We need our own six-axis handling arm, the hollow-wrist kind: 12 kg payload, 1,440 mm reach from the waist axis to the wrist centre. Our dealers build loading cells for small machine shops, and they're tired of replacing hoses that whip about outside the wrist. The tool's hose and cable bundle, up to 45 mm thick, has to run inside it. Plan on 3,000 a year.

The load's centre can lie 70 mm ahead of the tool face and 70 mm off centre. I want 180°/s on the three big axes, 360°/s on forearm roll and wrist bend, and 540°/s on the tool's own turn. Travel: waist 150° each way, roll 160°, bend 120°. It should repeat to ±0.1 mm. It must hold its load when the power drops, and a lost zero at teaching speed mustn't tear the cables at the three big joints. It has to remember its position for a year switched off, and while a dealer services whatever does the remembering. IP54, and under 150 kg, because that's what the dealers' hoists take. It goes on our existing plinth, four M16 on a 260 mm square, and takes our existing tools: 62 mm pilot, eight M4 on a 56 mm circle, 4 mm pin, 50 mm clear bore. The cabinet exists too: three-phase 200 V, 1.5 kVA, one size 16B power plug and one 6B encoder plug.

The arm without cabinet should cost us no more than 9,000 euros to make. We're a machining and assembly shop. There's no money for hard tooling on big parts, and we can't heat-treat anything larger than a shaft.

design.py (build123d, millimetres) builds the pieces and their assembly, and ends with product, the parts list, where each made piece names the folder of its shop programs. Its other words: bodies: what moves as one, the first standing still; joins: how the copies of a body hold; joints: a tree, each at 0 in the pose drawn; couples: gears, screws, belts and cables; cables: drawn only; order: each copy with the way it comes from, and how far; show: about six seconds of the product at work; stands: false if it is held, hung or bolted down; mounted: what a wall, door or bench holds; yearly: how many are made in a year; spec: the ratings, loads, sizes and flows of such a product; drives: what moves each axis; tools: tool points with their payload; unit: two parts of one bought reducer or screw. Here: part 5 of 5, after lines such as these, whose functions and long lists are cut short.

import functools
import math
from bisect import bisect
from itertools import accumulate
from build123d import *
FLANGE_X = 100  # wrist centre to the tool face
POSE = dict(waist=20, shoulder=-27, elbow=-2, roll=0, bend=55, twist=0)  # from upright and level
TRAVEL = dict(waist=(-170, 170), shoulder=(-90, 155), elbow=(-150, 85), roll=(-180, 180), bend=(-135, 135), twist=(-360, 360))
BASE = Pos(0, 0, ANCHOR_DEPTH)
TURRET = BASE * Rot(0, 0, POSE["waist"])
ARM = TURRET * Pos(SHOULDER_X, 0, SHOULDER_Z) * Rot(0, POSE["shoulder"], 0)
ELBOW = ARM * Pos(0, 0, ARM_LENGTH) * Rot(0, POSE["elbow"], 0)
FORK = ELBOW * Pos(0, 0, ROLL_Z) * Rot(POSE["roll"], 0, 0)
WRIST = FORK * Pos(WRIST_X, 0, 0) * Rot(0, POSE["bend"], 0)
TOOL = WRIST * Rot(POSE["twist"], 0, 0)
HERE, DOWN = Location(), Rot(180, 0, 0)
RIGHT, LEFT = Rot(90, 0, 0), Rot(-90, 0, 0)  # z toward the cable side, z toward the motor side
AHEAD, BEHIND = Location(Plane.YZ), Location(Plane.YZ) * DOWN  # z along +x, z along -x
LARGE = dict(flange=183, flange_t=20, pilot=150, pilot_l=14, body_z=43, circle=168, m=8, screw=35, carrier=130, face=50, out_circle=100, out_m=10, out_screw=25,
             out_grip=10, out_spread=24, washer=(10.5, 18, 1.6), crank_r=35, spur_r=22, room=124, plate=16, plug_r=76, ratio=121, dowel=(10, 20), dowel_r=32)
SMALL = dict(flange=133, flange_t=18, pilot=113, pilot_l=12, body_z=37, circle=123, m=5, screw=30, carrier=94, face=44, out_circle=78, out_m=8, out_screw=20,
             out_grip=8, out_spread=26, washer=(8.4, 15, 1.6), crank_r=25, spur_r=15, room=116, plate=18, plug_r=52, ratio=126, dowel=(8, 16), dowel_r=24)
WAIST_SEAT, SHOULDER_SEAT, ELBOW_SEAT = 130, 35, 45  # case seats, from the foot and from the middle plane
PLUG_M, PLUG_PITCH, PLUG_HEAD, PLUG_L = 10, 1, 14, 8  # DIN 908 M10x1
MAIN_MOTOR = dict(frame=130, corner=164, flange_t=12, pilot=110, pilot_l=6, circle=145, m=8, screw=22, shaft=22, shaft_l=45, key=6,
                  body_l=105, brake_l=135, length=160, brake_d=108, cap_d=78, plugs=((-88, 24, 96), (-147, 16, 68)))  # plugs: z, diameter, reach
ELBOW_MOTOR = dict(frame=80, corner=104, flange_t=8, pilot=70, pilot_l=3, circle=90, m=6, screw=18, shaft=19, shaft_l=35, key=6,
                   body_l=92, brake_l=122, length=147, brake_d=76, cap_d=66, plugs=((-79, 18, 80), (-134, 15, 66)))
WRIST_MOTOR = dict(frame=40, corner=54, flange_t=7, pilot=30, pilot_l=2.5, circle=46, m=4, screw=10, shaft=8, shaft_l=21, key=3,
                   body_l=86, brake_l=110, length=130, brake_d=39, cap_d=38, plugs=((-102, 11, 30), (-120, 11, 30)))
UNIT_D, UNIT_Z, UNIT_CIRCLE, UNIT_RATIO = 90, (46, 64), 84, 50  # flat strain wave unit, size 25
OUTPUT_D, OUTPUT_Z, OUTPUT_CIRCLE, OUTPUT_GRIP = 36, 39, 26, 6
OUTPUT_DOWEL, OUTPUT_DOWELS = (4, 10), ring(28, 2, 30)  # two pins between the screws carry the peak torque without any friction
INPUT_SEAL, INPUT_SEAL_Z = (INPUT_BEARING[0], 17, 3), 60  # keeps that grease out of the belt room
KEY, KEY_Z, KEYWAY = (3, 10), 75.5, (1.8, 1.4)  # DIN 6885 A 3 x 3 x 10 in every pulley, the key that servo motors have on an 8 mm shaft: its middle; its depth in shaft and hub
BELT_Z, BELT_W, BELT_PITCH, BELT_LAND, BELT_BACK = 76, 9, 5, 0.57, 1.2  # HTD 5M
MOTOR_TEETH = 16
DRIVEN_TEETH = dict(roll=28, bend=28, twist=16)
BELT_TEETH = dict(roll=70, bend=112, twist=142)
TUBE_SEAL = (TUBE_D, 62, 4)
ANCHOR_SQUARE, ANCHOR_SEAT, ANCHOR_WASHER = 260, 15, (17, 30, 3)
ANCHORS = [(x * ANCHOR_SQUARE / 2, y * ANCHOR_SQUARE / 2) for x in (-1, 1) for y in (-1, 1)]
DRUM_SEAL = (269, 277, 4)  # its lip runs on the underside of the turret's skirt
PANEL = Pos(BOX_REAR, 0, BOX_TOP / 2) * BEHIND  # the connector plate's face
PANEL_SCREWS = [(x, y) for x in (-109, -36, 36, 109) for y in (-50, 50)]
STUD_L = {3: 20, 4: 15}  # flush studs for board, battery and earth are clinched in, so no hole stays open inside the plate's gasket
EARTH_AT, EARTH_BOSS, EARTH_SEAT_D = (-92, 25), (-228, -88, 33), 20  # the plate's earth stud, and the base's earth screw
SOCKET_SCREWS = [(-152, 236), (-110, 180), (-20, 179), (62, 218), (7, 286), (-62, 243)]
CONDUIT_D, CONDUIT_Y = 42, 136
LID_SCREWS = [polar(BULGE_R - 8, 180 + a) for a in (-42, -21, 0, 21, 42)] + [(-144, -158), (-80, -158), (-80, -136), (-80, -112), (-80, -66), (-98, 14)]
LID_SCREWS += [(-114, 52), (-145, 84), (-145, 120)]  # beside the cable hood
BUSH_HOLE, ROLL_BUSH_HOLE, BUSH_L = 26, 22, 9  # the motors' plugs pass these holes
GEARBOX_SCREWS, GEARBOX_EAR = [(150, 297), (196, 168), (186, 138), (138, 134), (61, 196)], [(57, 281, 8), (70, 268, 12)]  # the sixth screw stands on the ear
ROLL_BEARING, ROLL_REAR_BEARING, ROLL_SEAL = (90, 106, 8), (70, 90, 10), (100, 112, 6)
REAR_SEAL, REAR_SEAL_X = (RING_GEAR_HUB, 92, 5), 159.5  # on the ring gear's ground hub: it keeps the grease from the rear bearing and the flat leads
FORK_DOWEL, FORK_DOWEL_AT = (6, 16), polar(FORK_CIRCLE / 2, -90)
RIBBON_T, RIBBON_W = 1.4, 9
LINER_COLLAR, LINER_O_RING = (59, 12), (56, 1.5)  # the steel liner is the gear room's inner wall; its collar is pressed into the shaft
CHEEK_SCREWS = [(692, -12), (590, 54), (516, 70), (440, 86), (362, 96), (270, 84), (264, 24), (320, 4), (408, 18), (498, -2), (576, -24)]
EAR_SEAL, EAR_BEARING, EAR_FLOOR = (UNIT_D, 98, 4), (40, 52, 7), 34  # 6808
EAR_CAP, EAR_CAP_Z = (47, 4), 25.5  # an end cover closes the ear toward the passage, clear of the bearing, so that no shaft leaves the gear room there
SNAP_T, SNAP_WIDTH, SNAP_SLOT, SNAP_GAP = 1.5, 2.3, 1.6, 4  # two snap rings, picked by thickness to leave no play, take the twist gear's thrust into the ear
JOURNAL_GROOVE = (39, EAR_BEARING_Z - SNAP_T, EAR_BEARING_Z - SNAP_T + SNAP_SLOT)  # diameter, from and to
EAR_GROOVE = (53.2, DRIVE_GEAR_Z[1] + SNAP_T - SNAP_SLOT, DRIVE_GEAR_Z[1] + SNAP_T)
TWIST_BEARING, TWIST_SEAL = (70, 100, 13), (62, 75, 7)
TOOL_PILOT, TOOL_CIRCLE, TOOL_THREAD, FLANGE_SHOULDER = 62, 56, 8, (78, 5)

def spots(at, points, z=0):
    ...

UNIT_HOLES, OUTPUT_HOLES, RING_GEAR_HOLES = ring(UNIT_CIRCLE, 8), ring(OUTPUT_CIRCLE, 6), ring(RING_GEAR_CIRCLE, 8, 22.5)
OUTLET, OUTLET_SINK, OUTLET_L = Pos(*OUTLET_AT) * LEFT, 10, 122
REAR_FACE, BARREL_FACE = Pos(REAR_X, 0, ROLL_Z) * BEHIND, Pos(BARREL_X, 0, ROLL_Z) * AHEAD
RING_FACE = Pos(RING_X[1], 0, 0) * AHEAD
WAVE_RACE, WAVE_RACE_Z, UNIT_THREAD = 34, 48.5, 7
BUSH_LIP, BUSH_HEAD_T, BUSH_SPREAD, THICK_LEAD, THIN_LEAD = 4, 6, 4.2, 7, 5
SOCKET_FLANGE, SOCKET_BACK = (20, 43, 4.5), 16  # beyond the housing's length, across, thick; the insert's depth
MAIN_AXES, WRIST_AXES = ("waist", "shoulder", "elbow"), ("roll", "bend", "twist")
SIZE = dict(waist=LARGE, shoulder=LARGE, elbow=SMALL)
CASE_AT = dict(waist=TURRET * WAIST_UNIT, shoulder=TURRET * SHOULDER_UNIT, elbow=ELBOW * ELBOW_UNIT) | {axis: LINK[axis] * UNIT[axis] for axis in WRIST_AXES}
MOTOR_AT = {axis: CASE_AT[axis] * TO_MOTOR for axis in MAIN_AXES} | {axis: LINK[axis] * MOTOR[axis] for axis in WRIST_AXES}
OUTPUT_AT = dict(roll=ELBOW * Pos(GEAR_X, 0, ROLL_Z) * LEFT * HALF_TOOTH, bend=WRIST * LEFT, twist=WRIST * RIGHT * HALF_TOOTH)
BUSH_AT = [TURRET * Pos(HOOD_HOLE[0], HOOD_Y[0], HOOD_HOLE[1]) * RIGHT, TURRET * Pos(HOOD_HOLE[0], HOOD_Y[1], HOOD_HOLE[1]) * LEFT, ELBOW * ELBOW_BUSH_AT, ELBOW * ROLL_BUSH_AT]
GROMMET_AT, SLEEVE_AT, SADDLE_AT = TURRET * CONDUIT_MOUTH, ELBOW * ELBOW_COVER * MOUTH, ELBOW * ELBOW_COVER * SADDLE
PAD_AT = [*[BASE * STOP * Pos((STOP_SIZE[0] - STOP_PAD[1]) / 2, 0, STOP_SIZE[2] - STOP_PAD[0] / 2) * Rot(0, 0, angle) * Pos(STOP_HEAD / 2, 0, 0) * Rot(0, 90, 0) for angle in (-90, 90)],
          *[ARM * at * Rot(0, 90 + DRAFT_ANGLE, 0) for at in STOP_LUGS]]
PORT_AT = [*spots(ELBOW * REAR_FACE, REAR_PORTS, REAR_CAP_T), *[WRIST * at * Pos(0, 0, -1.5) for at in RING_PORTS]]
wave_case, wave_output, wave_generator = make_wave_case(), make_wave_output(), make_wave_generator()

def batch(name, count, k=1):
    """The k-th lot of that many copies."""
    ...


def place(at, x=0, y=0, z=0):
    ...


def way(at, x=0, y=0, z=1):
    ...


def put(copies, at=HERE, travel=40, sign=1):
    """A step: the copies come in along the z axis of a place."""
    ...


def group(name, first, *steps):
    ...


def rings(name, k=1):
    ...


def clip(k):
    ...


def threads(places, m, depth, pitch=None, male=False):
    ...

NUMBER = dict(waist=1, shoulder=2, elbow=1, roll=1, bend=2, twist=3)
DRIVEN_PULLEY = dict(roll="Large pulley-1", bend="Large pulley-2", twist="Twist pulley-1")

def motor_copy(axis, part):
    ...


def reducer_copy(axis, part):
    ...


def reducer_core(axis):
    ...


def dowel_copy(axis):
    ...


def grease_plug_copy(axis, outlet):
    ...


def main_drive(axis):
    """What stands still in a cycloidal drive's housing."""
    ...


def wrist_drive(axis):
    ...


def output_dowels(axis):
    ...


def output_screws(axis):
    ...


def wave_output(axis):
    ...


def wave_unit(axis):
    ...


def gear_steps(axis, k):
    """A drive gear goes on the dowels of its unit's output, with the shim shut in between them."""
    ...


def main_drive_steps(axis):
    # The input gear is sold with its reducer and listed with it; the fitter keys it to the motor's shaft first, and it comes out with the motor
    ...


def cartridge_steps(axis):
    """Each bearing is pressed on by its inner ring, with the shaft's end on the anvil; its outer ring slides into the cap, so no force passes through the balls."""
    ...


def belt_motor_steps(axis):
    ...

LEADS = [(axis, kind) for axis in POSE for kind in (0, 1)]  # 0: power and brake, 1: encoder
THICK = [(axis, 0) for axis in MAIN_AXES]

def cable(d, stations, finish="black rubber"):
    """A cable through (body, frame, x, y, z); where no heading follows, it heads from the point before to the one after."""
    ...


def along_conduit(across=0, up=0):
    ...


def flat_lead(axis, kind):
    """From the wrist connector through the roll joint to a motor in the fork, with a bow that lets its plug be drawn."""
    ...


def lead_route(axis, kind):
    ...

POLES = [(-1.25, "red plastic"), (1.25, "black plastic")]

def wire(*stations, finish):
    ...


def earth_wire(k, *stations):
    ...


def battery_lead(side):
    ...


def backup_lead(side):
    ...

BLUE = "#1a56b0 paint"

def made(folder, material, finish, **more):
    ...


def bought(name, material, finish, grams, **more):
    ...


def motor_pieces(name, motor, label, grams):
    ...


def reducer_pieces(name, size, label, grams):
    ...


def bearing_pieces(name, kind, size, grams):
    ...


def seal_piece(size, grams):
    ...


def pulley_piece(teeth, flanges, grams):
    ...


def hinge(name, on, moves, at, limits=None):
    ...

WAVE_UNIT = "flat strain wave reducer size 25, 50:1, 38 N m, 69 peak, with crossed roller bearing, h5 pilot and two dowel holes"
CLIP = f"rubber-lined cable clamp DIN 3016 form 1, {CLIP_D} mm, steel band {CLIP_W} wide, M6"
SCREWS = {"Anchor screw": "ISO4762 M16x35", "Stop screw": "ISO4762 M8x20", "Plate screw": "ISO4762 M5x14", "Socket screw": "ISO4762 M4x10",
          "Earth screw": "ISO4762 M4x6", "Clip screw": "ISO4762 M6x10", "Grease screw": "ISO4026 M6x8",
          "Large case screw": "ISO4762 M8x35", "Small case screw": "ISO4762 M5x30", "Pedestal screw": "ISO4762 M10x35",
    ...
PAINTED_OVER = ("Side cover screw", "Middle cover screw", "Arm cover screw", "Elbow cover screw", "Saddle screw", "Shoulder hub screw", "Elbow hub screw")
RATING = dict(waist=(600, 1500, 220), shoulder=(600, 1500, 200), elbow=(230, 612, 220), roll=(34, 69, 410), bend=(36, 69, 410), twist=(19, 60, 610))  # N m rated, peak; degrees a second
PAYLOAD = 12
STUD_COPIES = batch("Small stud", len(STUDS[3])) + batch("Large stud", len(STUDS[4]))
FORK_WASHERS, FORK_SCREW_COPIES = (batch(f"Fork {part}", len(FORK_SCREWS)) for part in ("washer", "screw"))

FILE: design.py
FORK_AHEAD, WRIST_AHEAD, ARM_SIDE = FORK * AHEAD, WRIST * AHEAD, ARM * RIGHT

product = {
    "name": "Six-axis hollow-wrist industrial robot arm, 12 kg, 1440 mm",
    "yearly": 3000,
    "pieces": {
        "Base": made("base", "cast iron", BLUE),
        "Turret": made("turret", "ductile iron", BLUE),
        **{name: made(name.lower().replace(" ", "_"), "aluminium A356", BLUE) for name in ("Lower arm", "Elbow", "Elbow cover", "Roll case", "Upper arm", "Wrist body")},
        **{name: made(name.lower().replace(" ", "_"), "steel DC01", BLUE) for name in ("Connector plate", "Turret lid")},
        **{name: made(name.lower().replace(" ", "_"), "aluminium 5052-H32", BLUE) for name in ("Side cover", "Arm cover", "Belt cover", "Fork cover")},
        **{name: made(name.lower().replace(" ", "_"), "rubber NBR", "black rubber") for name in ("Connector gasket", "Lid gasket", "Side gasket", "Elbow gasket", "Belt gasket", "Fork gasket")},
        **{name: made(name.lower().replace(" ", "_"), "alloy steel 42CrMo4", "steel") for name in ("Flange", "Roll shaft", "Seal ring")},
        **{name: made(name.lower().replace(" ", "_"), "case-hardening steel 16MnCr5", "steel") for name in ("Ring gear", "Drive gear")},
        "Input shaft": made("input_shaft", "steel C45", "steel"),
        "Stop block": made("stop_block", "steel C45", "blackened steel"),
        "Motor plate": made("motor_plate", "steel DC01", "zinc steel"),
        "Shim": made("shim", "stainless steel 304", "steel"),
        "Liner": made("liner", "alloy steel 42CrMo4", "blackened steel"),
        "Roll retainer": made("roll_retainer", "aluminium 6061-T6", BLUE),
        "Rear cap": made("rear_cap", "aluminium 6061-T6", BLUE),
        "Twist retainer": made("twist_retainer", "aluminium 6061-T6", "aluminium"),
        "Input cap": made("input_cap", "aluminium 6061-T6", "aluminium"),
        "Battery board": made("battery_board", "FR4", "green plastic"),
        "Ring shim": made("ring_shim", "stainless steel 304", "steel"),
        "Stop pad": made("stop_pad", "rubber NBR", "black rubber"),
        "Saddle": made("saddle", "aluminium 6063-T6", BLUE),
        "Pressure plate": made("pressure_plate", "stainless spring steel 301", "steel"),
        **reducer_pieces("Large reducer", LARGE, "two-stage cycloidal reducer 60N, 121:1, 600 N m, with main bearings", 8900),
        **reducer_pieces("Small reducer", SMALL, "two-stage cycloidal reducer 25N, 126:1, 245 N m, with main bearings", 3800),
        **motor_pieces("Main motor", MAIN_MOTOR, "AC servo motor 200 V 1.3 kW 6.2 N m, to 4500 rpm, 130 frame, oil seal, 24 V brake 9.8 N m, absolute encoder", 7500),
        **motor_pieces("Elbow motor", ELBOW_MOTOR, "AC servo motor 200 V 750 W 2.4 N m, to 6000 rpm, 80 frame, oil seal, 24 V brake 2.4 N m, absolute encoder", 3300),
        **motor_pieces("Wrist motor", WRIST_MOTOR, "AC servo motor 200 V 200 W 0.64 N m, to 6000 rpm, long 40 frame, keyed shaft, 24 V brake 0.64 N m, absolute encoder", 830),
        "Wave unit case": bought(WAVE_UNIT, "steel", "blackened steel", 400, threads=threads(spots(HERE, UNIT_HOLES, UNIT_Z[1]), 3, UNIT_THREAD)),
        "Wave unit output": bought(WAVE_UNIT, "steel", "steel", 200, threads=threads([at * DOWN for at in spots(HERE, OUTPUT_HOLES, OUTPUT_Z)], 5, UNIT_THREAD + 0.5)),
        "Wave generator": bought(WAVE_UNIT, "steel", "ground steel", 110),
        **bearing_pieces("Roll bearing", "crossed roller bearing", ROLL_BEARING, 130),
        **bearing_pieces("Twist bearing", "crossed roller bearing", TWIST_BEARING, 350),
        **bearing_pieces("Rear bearing", "sealed thin section ball bearing", ROLL_REAR_BEARING, 134),
        **bearing_pieces("Ear bearing", "sealed thin section ball bearing", EAR_BEARING, 32),
        "Input bearing outer ring": {"bought": "BEARING 6800"},
        "Input bearing inner ring": {"bought": "BEARING 6800"},
        "Pulley bearing outer ring": {"bought": "BEARING 698"},
        "Pulley bearing inner ring": {"bought": "BEARING 698"},
        # The thin shaft seals and the drum seal are no stock sizes: a seal maker moulds them to order
        "Drum seal": bought(f"axial lip seal for a {DRUM_SEAL[1]} mm bore, nbr", "rubber NBR", "black rubber", 30),
        "Roll seal": seal_piece(ROLL_SEAL, 16),
        "Twist seal": seal_piece(TWIST_SEAL, 14),
        "Ear seal": seal_piece(EAR_SEAL, 7),
        "Tube seal": seal_piece(TUBE_SEAL, 4),
        "Input seal": seal_piece(INPUT_SEAL, 0.9),
        "Rear seal": seal_piece(REAR_SEAL, 11),
        "Ear cap": bought(f"rubber-covered end cover {EAR_CAP[0]} x {EAR_CAP[1]}, nbr on a steel cup", "rubber NBR", "black rubber", 8),
        "Liner O-ring": {"bought": f"ORING {LINER_O_RING[0]}x{LINER_O_RING[1]}", "material": "rubber NBR"},
        "Ear snap ring": bought(f"bore snap ring BR {EAR_BEARING[1]} x {SNAP_T}, groove {EAR_GROOVE[0]} x {SNAP_SLOT}", "spring steel", "blackened steel", 4.2, flexible=True),
        "Journal snap ring": bought(f"shaft snap ring WR {EAR_BEARING[0]} x {SNAP_T}, groove {JOURNAL_GROOVE[0]} x {SNAP_SLOT}", "spring steel", "blackened steel", 3.4, flexible=True),
        "Pulley key": bought(f"parallel key DIN6885 A {KEY[0]} x {KEY[0]} x {KEY[1]}, steel C45", "steel C45", "steel", 0.7),
        "Small pulley": pulley_piece(MOTOR_TEETH, "two flanges", 12),
        "Large pulley": pulley_piece(DRIVEN_TEETH["roll"], "one flange", 42),
        "Twist pulley": pulley_piece(DRIVEN_TEETH["twist"], "one flange", 11),
        **{f"{axis.title()} belt": bought(f"timing belt round-tooth 5 mm, 9 wide, endless, {teeth * BELT_PITCH} long, {teeth} teeth", "rubber", "black rubber", round(teeth * 0.15), flexible=True)
           for axis, teeth in BELT_TEETH.items()},
        "Grease plug": bought("screw plug DIN908 M10x1, steel, hexagon socket 5, with captive sealing ring", "mild steel S235", "zinc steel", 7, threads=threads([HERE], PLUG_M, PLUG_L, PLUG_PITCH, True)),
        "Cable bush": bought(f"slit rubber cable grommet for a {BUSH_HOLE} mm hole, for leads of 7 and 5", "rubber", "black rubber", 10),
        "Roll cable bush": bought(f"slit rubber cable grommet for a {ROLL_BUSH_HOLE} mm hole, for two leads of 5", "rubber", "black rubber", 7),
        "Lead bush": bought("slit rubber strain relief for flat cable, for a slot of 11 x 25", "rubber", "black rubber", 3),
        "Wrist connector": bought("in-line connector block, four keyed 6-pole plugs, 250 V 7 A, with flat cable clamp and two ears", "PA6", "black plastic", 18),
        "Harness clip band": bought(CLIP, "zinc steel", "zinc steel", 16),
        "Harness clip liner": bought(CLIP, "rubber", "black rubber", 3.4, flexible=True),
        "Conduit grommet": bought("rubber grommet sleeve for conduit of nominal width 36", "rubber", "black rubber", 2),
        "Conduit sleeve": bought("ribbed rubber clamping sleeve for conduit of nominal width 36", "rubber", "black rubber", 20),
        "Conduit holder": bought("conduit holder with two locking ribs, nominal width 36, one screw", "PA6", "black plastic", 8),
        "Conduit clamp": bought("saddle clamp with two locking ribs for conduit of nominal width 36, two screws", "PA6", "black plastic", 11),
        "Power socket": bought("modular heavy-duty panel connector size 16B, 500 V, 6 contacts of 40 A, 20 of 16 A and earth, keyed, with locking lever", "aluminium", "grey paint", 240),
        "Encoder socket": bought("heavy-duty panel connector size 6B, 24 contacts, 250 V 10 A, keyed, with locking lever", "aluminium", "grey paint", 160),
        "Power socket gasket": bought("flange gasket for a heavy-duty connector size 16B, nbr", "rubber NBR", "black rubber", 2),
        "Encoder socket gasket": bought("flange gasket for a heavy-duty connector size 6B, nbr", "rubber NBR", "black rubber", 2),
        "Battery": bought("lithium battery pack 3.6 V 5.2 Ah, two AA cells with protection diodes, lead and plug", "PVC", "white plastic", 40),
        "Battery holder": bought("battery holder for a two-cell pack, ABS, two ears", "ABS", "black plastic", 8),
        "Earth terminal": bought("ring terminal M4, 1.5 mm2", "copper", "tin", 1),
        "Earth washer": bought("serrated lock washer DIN 6798 A 4.3", "spring steel", "zinc steel", 0.1),
        "Shoulder hub washer": bought("hardened washer ISO 7092 M10, 300 HV", "steel", "blackened steel", 2.1),
        "Elbow hub washer": bought("hardened washer ISO 7092 M8, 300 HV", "steel", "blackened steel", 1.5),
        "Fork washer": bought("hardened washer ISO 7089 M6, 300 HV", "steel", "blackened steel", 1),
        "Slot washer": bought("hardened washer ISO 7089 M4, 300 HV", "steel", "blackened steel", 0.3),
        "Side cover washer": bought("large washer ISO 7093 M5", "steel", BLUE, 1.5),
        "Generator washer": bought("large washer ISO 7093 M4, 300 HV", "steel", "blackened steel", 0.8),
        **{name: {"bought": f"ISO2338 {d}x{length}"} for name, (d, length) in (("Large carrier dowel", LARGE["dowel"]), ("Small carrier dowel", SMALL["dowel"]), ("Fork dowel", FORK_DOWEL),
                                                                                  ("Output dowel", OUTPUT_DOWEL))},
        "Board spacer": bought("plain round spacer for M3, 6 across, 8 long", "aluminium 6061", "aluminium", 0.4),
        **{name: {"bought": f"STUD M{m}x{STUD_L[m]}"} for name, m in (("Small stud", 3), ("Large stud", 4))},
        **{name: {"bought": f"ISO10511 M{m}"} for name, m in (("Board nut", 3), ("Battery nut", 4), ("Earth nut", 4))},
        "Anchor washer": {"bought": "ISO7089 M16", "finish": "blackened steel"},
        **{name: {"bought": size, "finish": BLUE if name in PAINTED_OVER else "blackened steel"} for name, size in SCREWS.items()},
    },
    "bodies": {
        "base": ["Base-1"],
        "turret": ["Turret-1", "Turret lid-1", "Lid gasket-1", "Side gasket-1", *clip(2), "Clip screw-2",
                   *batch("Lid screw", len(LID_SCREWS)), "Side cover-1", *batch("Side cover screw", len(SOCKET_SCREWS)), *batch("Cable bush", 2), "Conduit grommet-1",
                   "Side cover washer-1", "Middle cover screw-1", "Conduit holder-1", "Holder screw-1",
                   *main_drive("waist"), *main_drive("shoulder")],
        "lower arm": ["Lower arm-1", "Arm cover-1", *batch("Arm cover screw", 4), *batch("Conduit clamp", 2), *batch("Clamp screw", 4), *reducer_core("shoulder"), *reducer_core("elbow"),
                      dowel_copy("shoulder"), dowel_copy("elbow"), *batch("Stop pad", 6)[2:],
                      *[copy for hub in ("Shoulder hub", "Elbow hub") for part in ("washer", "screw") for copy in batch(f"{hub} {part}", 9)], grease_plug_copy("shoulder", 1), grease_plug_copy("elbow", 1)],
        "elbow": ["Elbow-1", "Elbow gasket-1", "Elbow cover-1", "Conduit sleeve-1", *batch("Elbow cover screw", len(GEARBOX_SCREWS) + 1), *main_drive("elbow"), "Cable bush-3", "Roll cable bush-1",
                  "Saddle-1", *batch("Saddle screw", 2), "Wrist connector-1", *batch("Connector screw", 2), "Rear cap-1", *batch("Rear cap screw", 4), *batch("Grease screw", 2),
                  "Tube seal-1", "Rear seal-1", "Roll retainer-1", *batch("Roll retainer screw", 8), "Roll seal-1", "Roll bearing outer ring-1", "Rear bearing outer ring-1", "Roll case-1",
                  *batch("Roll case screw", 6), "Belt gasket-1", "Belt cover-1", *batch("Belt cover screw", 6), *wrist_drive("roll")],
        "upper arm": ["Upper arm-1", "Roll shaft-1", "Liner-1", *batch("Liner O-ring", 2), "Seal ring-1", "Roll bearing inner ring-1", "Rear bearing inner ring-1", "Ring gear-1", *batch("Ring gear screw", 8),
                      *FORK_WASHERS, *FORK_SCREW_COPIES, *batch("Fork gasket", 2), *batch("Fork cover", 2), *batch("Fork cover screw", 2 * len(CHEEK_SCREWS)), *batch("Motor plate", 2),
                      "Ring shim-1", "Fork dowel-1", "Lead bush-1", *batch("Motor plate screw", 8), *wrist_drive("bend"), *wrist_drive("twist")],
        "wrist": ["Wrist body-1", *wave_output("bend"), *batch("Ear seal", 2), "Tube seal-2", "Ear bearing outer ring-1", "Twist bearing outer ring-1", "Twist retainer-1", "Twist seal-1",
                  *batch("Twist retainer screw", 8), *batch("Grease screw", 2, 2), "Pressure plate-1", "Ear snap ring-1", "Ear cap-1"],
        "flange": ["Flange-1", "Twist bearing inner ring-1", "Ring gear-2", "Ring shim-2", *batch("Ring gear screw", 8, 2)],
        "roll gear": ["Drive gear-1", *wave_output("roll")],
        "twist gear": ["Drive gear-2", *wave_output("twist"), "Ear bearing inner ring-1", "Journal snap ring-1"],
        **{f"{axis} rotor": [motor_copy(axis, "rotor"), reducer_copy(axis, "input gear"), f"Input gear screw-{k}"] for k, axis in enumerate(MAIN_AXES, 1)},
        **{f"{axis} rotor": [motor_copy(axis, "rotor"), f"Small pulley-{k}", f"Pulley set screw-{2 * k}"] for k, axis in enumerate(WRIST_AXES, 1)},
        **{f"{axis} input": [f"Input shaft-{k}", f"Wave generator-{k}", f"Generator washer-{k}", f"Generator screw-{k}", rings("Input bearing", k)[1], rings("Pulley bearing", k)[1],
                             DRIVEN_PULLEY[axis], f"Pulley key-{k}", f"Pulley set screw-{2 * k - 1}"] for k, axis in enumerate(WRIST_AXES, 1)},
    },
    # Liquid sealant closes the faces of motors, carriers, retainers, input caps, wave units, rear cap, roll case and fork washers, and the threads of the grease and socket screws; it holds nothing, so it is no join
    "joins": [
        *[[copy, "Connector plate-1", "press"] for copy in STUD_COPIES],
        *[[f"Cable bush-{k}", "Turret-1" if k < 3 else "Elbow-1", "press"] for k in range(1, 4)], ["Roll cable bush-1", "Elbow-1", "press"], ["Drum seal-1", "Base-1", "press"],
        ["Conduit grommet-1", "Turret-1", "press"], ["Conduit sleeve-1", "Elbow cover-1", "press"], ["Lead bush-1", "Roll shaft-1", "press"],
        *[[dowel_copy(axis), reducer_copy(axis, "carrier"), "press"] for axis in MAIN_AXES], ["Fork dowel-1", "Roll shaft-1", "press"],
        *[[f"Stop pad-{k}", "Stop block-1" if k < 3 else "Lower arm-1", "glue"] for k in range(1, 7)],
        *[[f"Input seal-{k}", f"Input cap-{k}", "press"] for k in (1, 2, 3)],
        *[[seal, seat, "press"] for seal, seat in (("Roll seal-1", "Roll retainer-1"), ("Twist seal-1", "Twist retainer-1"), ("Tube seal-1", "Rear cap-1"), ("Tube seal-2", "Wrist body-1"),
                                                   ("Ear seal-1", "Wrist body-1"), ("Ear seal-2", "Wrist body-1"), ("Ear cap-1", "Wrist body-1"), ("Rear seal-1", "Elbow-1"), ("Liner-1", "Roll shaft-1"),
                                                   ("Ear bearing outer ring-1", "Wrist body-1"), ("Ear bearing inner ring-1", "Drive gear-2"))],
        *[[rings(name, k)[1], f"Input shaft-{k}", "press"] for name in ("Input bearing", "Pulley bearing") for k in (1, 2, 3)],
        *[[dowel, wave_unit(axis)[1], "press"] for axis in WRIST_AXES for dowel in output_dowels(axis)],
        ["Ear snap ring-1", "Wrist body-1", "snap"], ["Journal snap ring-1", "Drive gear-2", "snap"],
    ],
    # The ranges are the controller's. The waist meets a padded stop one degree beyond each end, shoulder and elbow two degrees beyond.
    "joints": [
        hinge("waist", "base", "turret", BASE * Pos(0, 0, WAIST_SEAT), TRAVEL["waist"]),
        hinge("shoulder", "turret", "lower arm", ARM * Pos(0, -SHOULDER_SEAT, 0) * LEFT, TRAVEL["shoulder"]),
        hinge("elbow", "lower arm", "elbow", ELBOW * Pos(0, -ELBOW_SEAT, 0) * LEFT, TRAVEL["elbow"]),
        hinge("roll", "elbow", "upper arm", ELBOW * BARREL_FACE, TRAVEL["roll"]),
        hinge("bend", "upper arm", "wrist", WRIST * LEFT, TRAVEL["bend"]),
        hinge("twist", "wrist", "flange", WRIST * RING_FACE, TRAVEL["twist"]),
        *[hinge(f"{axis} rotor", on, f"{axis} rotor", MOTOR_AT[axis] * DOWN) for axis, on in zip(MAIN_AXES, ("turret", "turret", "elbow"))],
        *[hinge(f"{axis} gear", on, f"{axis} gear", OUTPUT_AT[axis] * Pos(0, 0, OUTPUT_Z)) for axis, on in (("roll", "elbow"), ("twist", "wrist"))],
        *[hinge(f"{axis} {part}", "elbow" if axis == "roll" else "upper arm", f"{axis} {part}", at)
          for axis in WRIST_AXES for part, at in (("input", CASE_AT[axis] * Pos(0, 0, UNIT_Z[1])), ("rotor", MOTOR_AT[axis]))],
    ],
    "couples": [
        *[{"follows": f"{axis} rotor", "drive": axis, "ratio": sense * SIZE[axis]["ratio"], "between": [reducer_copy(axis, "input gear"), reducer_core(axis)[1]], "unit": True}
          for axis, sense in zip(MAIN_AXES, (-1, 1, -1))],
        *[{"follows": f"{axis} gear", "drive": axis, "ratio": -1, "between": [f"Drive gear-{k}", f"Ring gear-{k}"]} for k, axis in enumerate(("roll", "twist"), 1)],
        *[{"follows": f"{axis} input", "drive": drive, "ratio": -UNIT_RATIO, "between": wave_unit(axis)[:0:-1], "unit": True} for axis, drive in zip(WRIST_AXES, ("roll gear", "bend", "twist gear"))],
        *[{"follows": f"{axis} rotor", "drive": f"{axis} input", "between": [f"Small pulley-{NUMBER[axis]}", DRIVEN_PULLEY[axis]], "belt": f"{axis.title()} belt-1"} for axis in WRIST_AXES],
    ],
    "drives": [{"joint": axis, "by": [motor_copy(axis, "stator"), motor_copy(axis, "rotor")], "rated": rated, "peak": peak, "speed": speed, "brake": True} | ({"with": "bend"} if axis == "twist" else {})
               for axis, (rated, peak, speed) in RATING.items()],
    "tools": [{"on": "Flange-1", "at": place(TOOL, FLANGE_X), "payload_kg": PAYLOAD}],
    # Rails, all from the cabinet, which holds the amplifiers, the brake outputs and the two-channel stop circuit that cuts both:
    #   200 V three-phase from six amplifiers, 1.5 kVA in all, and 24 V, 2.5 A for the brakes, by Power socket-1;
    #   5 V, 1 A and six serial pairs for the encoders, by Encoder socket-1; 3.6 V, 0.3 mA from Battery-1 by the diodes of Battery board-1.
    # Each axis has a power lead (three phases, earth, brake pair) from its amplifier and brake output, and an encoder lead to its input:
    #   waist and shoulder 8.5 A, 21 A at peak, on 1.5 mm2 and the six 40 A contacts, brake 0.5 A; elbow 4.4 A, 12 A at peak, on 1 mm2, brake 0.3 A;
    #   roll, bend and twist 1.7 A, 5.8 A at peak, on 0.3 mm2, brake 0.25 A. The 16 A contacts take twelve phases, six brakes and two brake returns.
    # The leads are fine-stranded single cores in thin ETFE (2 across at 1.5 mm2, 1.3 at 0.3), bunched in a thin sleeve; in the base they are laced into one greased loop.
    # The leads of the last four axes lie loose in the conduit, a ribbed wire-reinforced hose that bends to a radius of one diameter; that is five diameters of the thickest lead and more.
    # Those of bend and twist end at Wrist connector-1, and go on as flat six-core leads.
    # The plate has an earth stud of its own and the base an earth screw, on bare metal. The fuses and the breaker are the cabinet's
    "cables": [
        cable(CONDUIT_D, along_conduit(), "black plastic"),
        *[cable(THICK_LEAD if lead in THICK else THIN_LEAD, lead_route(*lead)) for lead in LEADS],
        *[cable(RIBBON_T, flat_lead(*lead)) for lead in LEADS[-4:]],
        earth_wire(0, (-68, -12, -SOCKET_BACK), (-72, -16, -34), (-88, -26, -32), (EARTH_AT[0], -12, -12)),
        earth_wire(1, (-72, -26, -SOCKET_BACK), (-70, -30, -44), (-80, -16, -62), (EARTH_BOSS[1], -4, -40)),
        *[wire(*battery_lead(y), finish=colour) for y, colour in POLES],
        *[wire(*backup_lead(y), finish=colour) for y, colour in POLES],
    ],
    "order": [
        {"put": ["Base-1"]},
        put("Stop block-1"), put(batch("Stop screw", 4)), *[put(f"Stop pad-{k}", at, 10) for k, at in enumerate(PAD_AT[:2], 1)],
        put(clip(1), travel=140), put("Clip screw-1", PANEL, 160), put(grease_plug_copy("waist", 1), OUTLET, 25),
        *[put(copy, PANEL) for copy in ("Earth washer-2", "Earth terminal-2", "Earth screw-1")], put("Drum seal-1"),
        group("turret", "Turret-1", *main_drive_steps("waist"), *main_drive_steps("shoulder"), put("Cable bush-1", BUSH_AT[0], 15), put("Cable bush-2", BUSH_AT[1], 15),
              put("Conduit grommet-1", GROMMET_AT, 20), put(clip(2), travel=80), put("Clip screw-2", travel=90)),
        put("@turret", travel=120), put(batch("Pedestal screw", 9), DOWN, 100),
        group("lower arm", "Lower arm-1", *[put(f"Stop pad-{k}", at, 10) for k, at in enumerate(PAD_AT[2:], 3)]),
        put("@lower arm", ARM_SIDE, 130), *[put(batch(f"Shoulder hub {part}", 9), ARM_SIDE, 80) for part in ("washer", "screw")], put(grease_plug_copy("shoulder", 1), ARM_SIDE, 60),

        group("elbow", "Elbow-1", *main_drive_steps("elbow"), put("Cable bush-3", BUSH_AT[2], 15), put("Roll cable bush-1", BUSH_AT[3], 15),
              put("Wrist connector-1", ARM_SIDE), put(batch("Connector screw", 2), ARM_SIDE),
              group("roll shaft", "Roll shaft-1", put(rings("Roll bearing"), FORK_AHEAD), put("Fork dowel-1", FORK_AHEAD, 15), put("Lead bush-1", FORK_AHEAD, 14, -1),
                    put(rings("Rear bearing"), FORK_AHEAD, 30, -1)),
              put("@roll shaft", FORK_AHEAD, 100),
              group("roll retainer", "Roll retainer-1", put("Roll seal-1", FORK_AHEAD, 15)),
              put("@roll retainer", FORK_AHEAD), put(batch("Roll retainer screw", 8), FORK_AHEAD), put("Seal ring-1", FORK_AHEAD),
              *[put(copies, FORK_AHEAD, 130, -1) for copies in ("Rear seal-1", "Ring shim-1", "Ring gear-1", batch("Ring gear screw", 8))],
              group("liner", "Liner-1", put("Liner O-ring-1", FORK_AHEAD, 200, -1)), put("@liner", FORK_AHEAD, 220),
              group("rear cap", "Rear cap-1", put("Tube seal-1", FORK_AHEAD, 15, -1)),
              put("@rear cap", FORK_AHEAD, 15, -1), put(batch("Rear cap screw", 4) + batch("Grease screw", 2), FORK_AHEAD, 15, -1),
              group("roll drive", wave_unit("roll")[:2], *gear_steps("roll", 1), put("Roll case-1", CASE_AT["roll"]), *cartridge_steps("roll"), *belt_motor_steps("roll")),
              put("@roll drive", CASE_AT["roll"], 150), put(batch("Roll case screw", 6), CASE_AT["roll"]),
              put("Belt gasket-1", CASE_AT["roll"]), put("Belt cover-1", CASE_AT["roll"]), put(batch("Belt cover screw", 6), CASE_AT["roll"])),
        put("@elbow", ARM_SIDE, 130, -1), *[put(batch(f"Elbow hub {part}", 9), ARM_SIDE, 80) for part in ("washer", "screw")], put(grease_plug_copy("elbow", 1), ARM_SIDE, 60),
        put("Liner O-ring-2", FORK_AHEAD, 15), put("Upper arm-1", FORK_AHEAD), put(FORK_WASHERS, FORK_AHEAD, 60), put(FORK_SCREW_COPIES, FORK_AHEAD, 60),
        # The ear bearing is pressed home by its outer ring. The twist gear is then pressed into it, with a drift on the unit's output and the inner ring backed from between the ears.
        group("wrist", "Wrist body-1", put("Tube seal-2", WRIST_AHEAD, 60), put(rings("Ear bearing"), CASE_AT["twist"]), put("Ear snap ring-1", CASE_AT["twist"]),
              put("Ear seal-1", CASE_AT["twist"], 15), put("Ear seal-2", CASE_AT["bend"], 15),
              group("bend unit", wave_unit("bend")[:2], put(output_dowels("bend"), CASE_AT["bend"], 20, -1)),
              put("Shim-2", CASE_AT["bend"]), put("@bend unit", CASE_AT["bend"]), *[put(copies, CASE_AT["bend"], 20, -1) for copies in ("Pressure plate-1", output_screws("bend"))],
              group("twist gear", wave_unit("twist")[:2], *gear_steps("twist", 2)),
              put("@twist gear", CASE_AT["twist"], 50),
              *[{"put": [copy], "path": [way(WRIST, y=12, z=0), way(WRIST, -90, 0, 0)]} for copy in ("Journal snap ring-1", "Ear cap-1")],
              group("flange", "Flange-1", *[put(copies, WRIST_AHEAD, 50, -1) for copies in (rings("Twist bearing"), "Ring shim-2", "Ring gear-2", batch("Ring gear screw", 8, 2))]),
              put("@flange", WRIST_AHEAD, 60),
              group("twist retainer", "Twist retainer-1", put("Twist seal-1", WRIST_AHEAD, 15)),
              put("@twist retainer", WRIST_AHEAD), put(batch("Twist retainer screw", 8), WRIST_AHEAD),
              *[put(f"Grease screw-{k}", at, 15) for k, at in enumerate(PORT_AT[2:], 3)]),
        put("@wrist", FORK_AHEAD, 140),
        *[step for axis in ("bend", "twist") for step in (*cartridge_steps(axis), *belt_motor_steps(axis))],
        *[put(copies, CASE_AT[axis]) for k, axis in enumerate(("twist", "bend"), 1) for copies in (f"Fork gasket-{k}", f"Fork cover-{k}", batch("Fork cover screw", len(CHEEK_SCREWS), k))],
        put(["Conduit holder-1", *batch("Conduit clamp", 2)], ARM_SIDE, 70), put(["Holder screw-1", *batch("Clamp screw", 4)], ARM_SIDE, 70),
        put("Arm cover-1", ARM_SIDE), put(batch("Arm cover screw", 4), ARM_SIDE),
        put("Elbow gasket-1", ARM_SIDE), put("Elbow cover-1", ARM_SIDE), put(batch("Elbow cover screw", len(GEARBOX_SCREWS) + 1), ARM_SIDE, 100),
        put("Conduit sleeve-1", SLEEVE_AT, 50), put("Saddle-1", ARM_SIDE), put(batch("Saddle screw", 2), ARM_SIDE),
        put("Side gasket-1", ARM_SIDE), put("Side cover-1", ARM_SIDE), put("Side cover washer-1", ARM_SIDE),
        put([*batch("Side cover screw", len(SOCKET_SCREWS)), "Middle cover screw-1"], ARM_SIDE),
        *[{"put": [copy], "path": [way(TURRET, z=4), way(TURRET, -180, 0, 0)]} for copy in ("Lid gasket-1", "Turret lid-1")], put(batch("Lid screw", len(LID_SCREWS)), travel=12),
        group("connector plate", "Connector plate-1", put(STUD_COPIES, PANEL, 25), put(batch("Board spacer", 4), PANEL, 30, -1),
              *[put([f"Power {part}-1", f"Encoder {part}-1"], PANEL) for part in ("socket gasket", "socket")], put(batch("Socket screw", 8), PANEL),
              put(["Battery-1", "Battery board-1", "Earth washer-1"], PANEL, 30, -1), put(["Battery holder-1", "Earth terminal-1"], PANEL, 30, -1),
              put([*batch("Battery nut", 2), "Earth nut-1", *batch("Board nut", 4)], PANEL, 30, -1)),
        put("Connector gasket-1", PANEL), put("@connector plate", PANEL), put(batch("Plate screw", len(PANEL_SCREWS)), PANEL),
        *[{"put": [f"Anchor {part}-{k}"], "path": [[0, 0, 42], [0, y, 0]]} for part in ("washer", "screw") for k, (_, y) in enumerate(ANCHORS, 1)],
    ],
    "show": [{"move": dict(zip(POSE, angles)), "seconds": seconds} for angles, seconds in (
        ((-50, 55, 5, 0, 5, 0), 1.2), ((-50, 68, 10, 0, -13, 90), 0.6), ((-50, 35, -10, 0, 20, 90), 0.7), ((40, 20, -25, 120, -10, -90), 1.2),
        ((125, 65, 5, 0, -5, -280), 1.4), ((125, 35, -10, -70, -110, -200), 0.8), ((0, 0, 0, 0, 0, 0), 1.3))],
    "stands": False,
    "mounted": ["Base-1", *batch("Anchor screw", 4)],
    "spec": {"grams": 130000, "volts": 200, "watts": 1500, "ip": 54, "mates": [["Base-1", f"holes {ANCHOR_SQUARE}"], ["Flange-1", f"PCD {TOOL_CIRCLE}"]],
             "loads": [{"on": "Flange-1", "newtons": round(PAYLOAD * 9.81), "way": [0, 0, -1], "at": place(TOOL, FLANGE_X)}]},
}
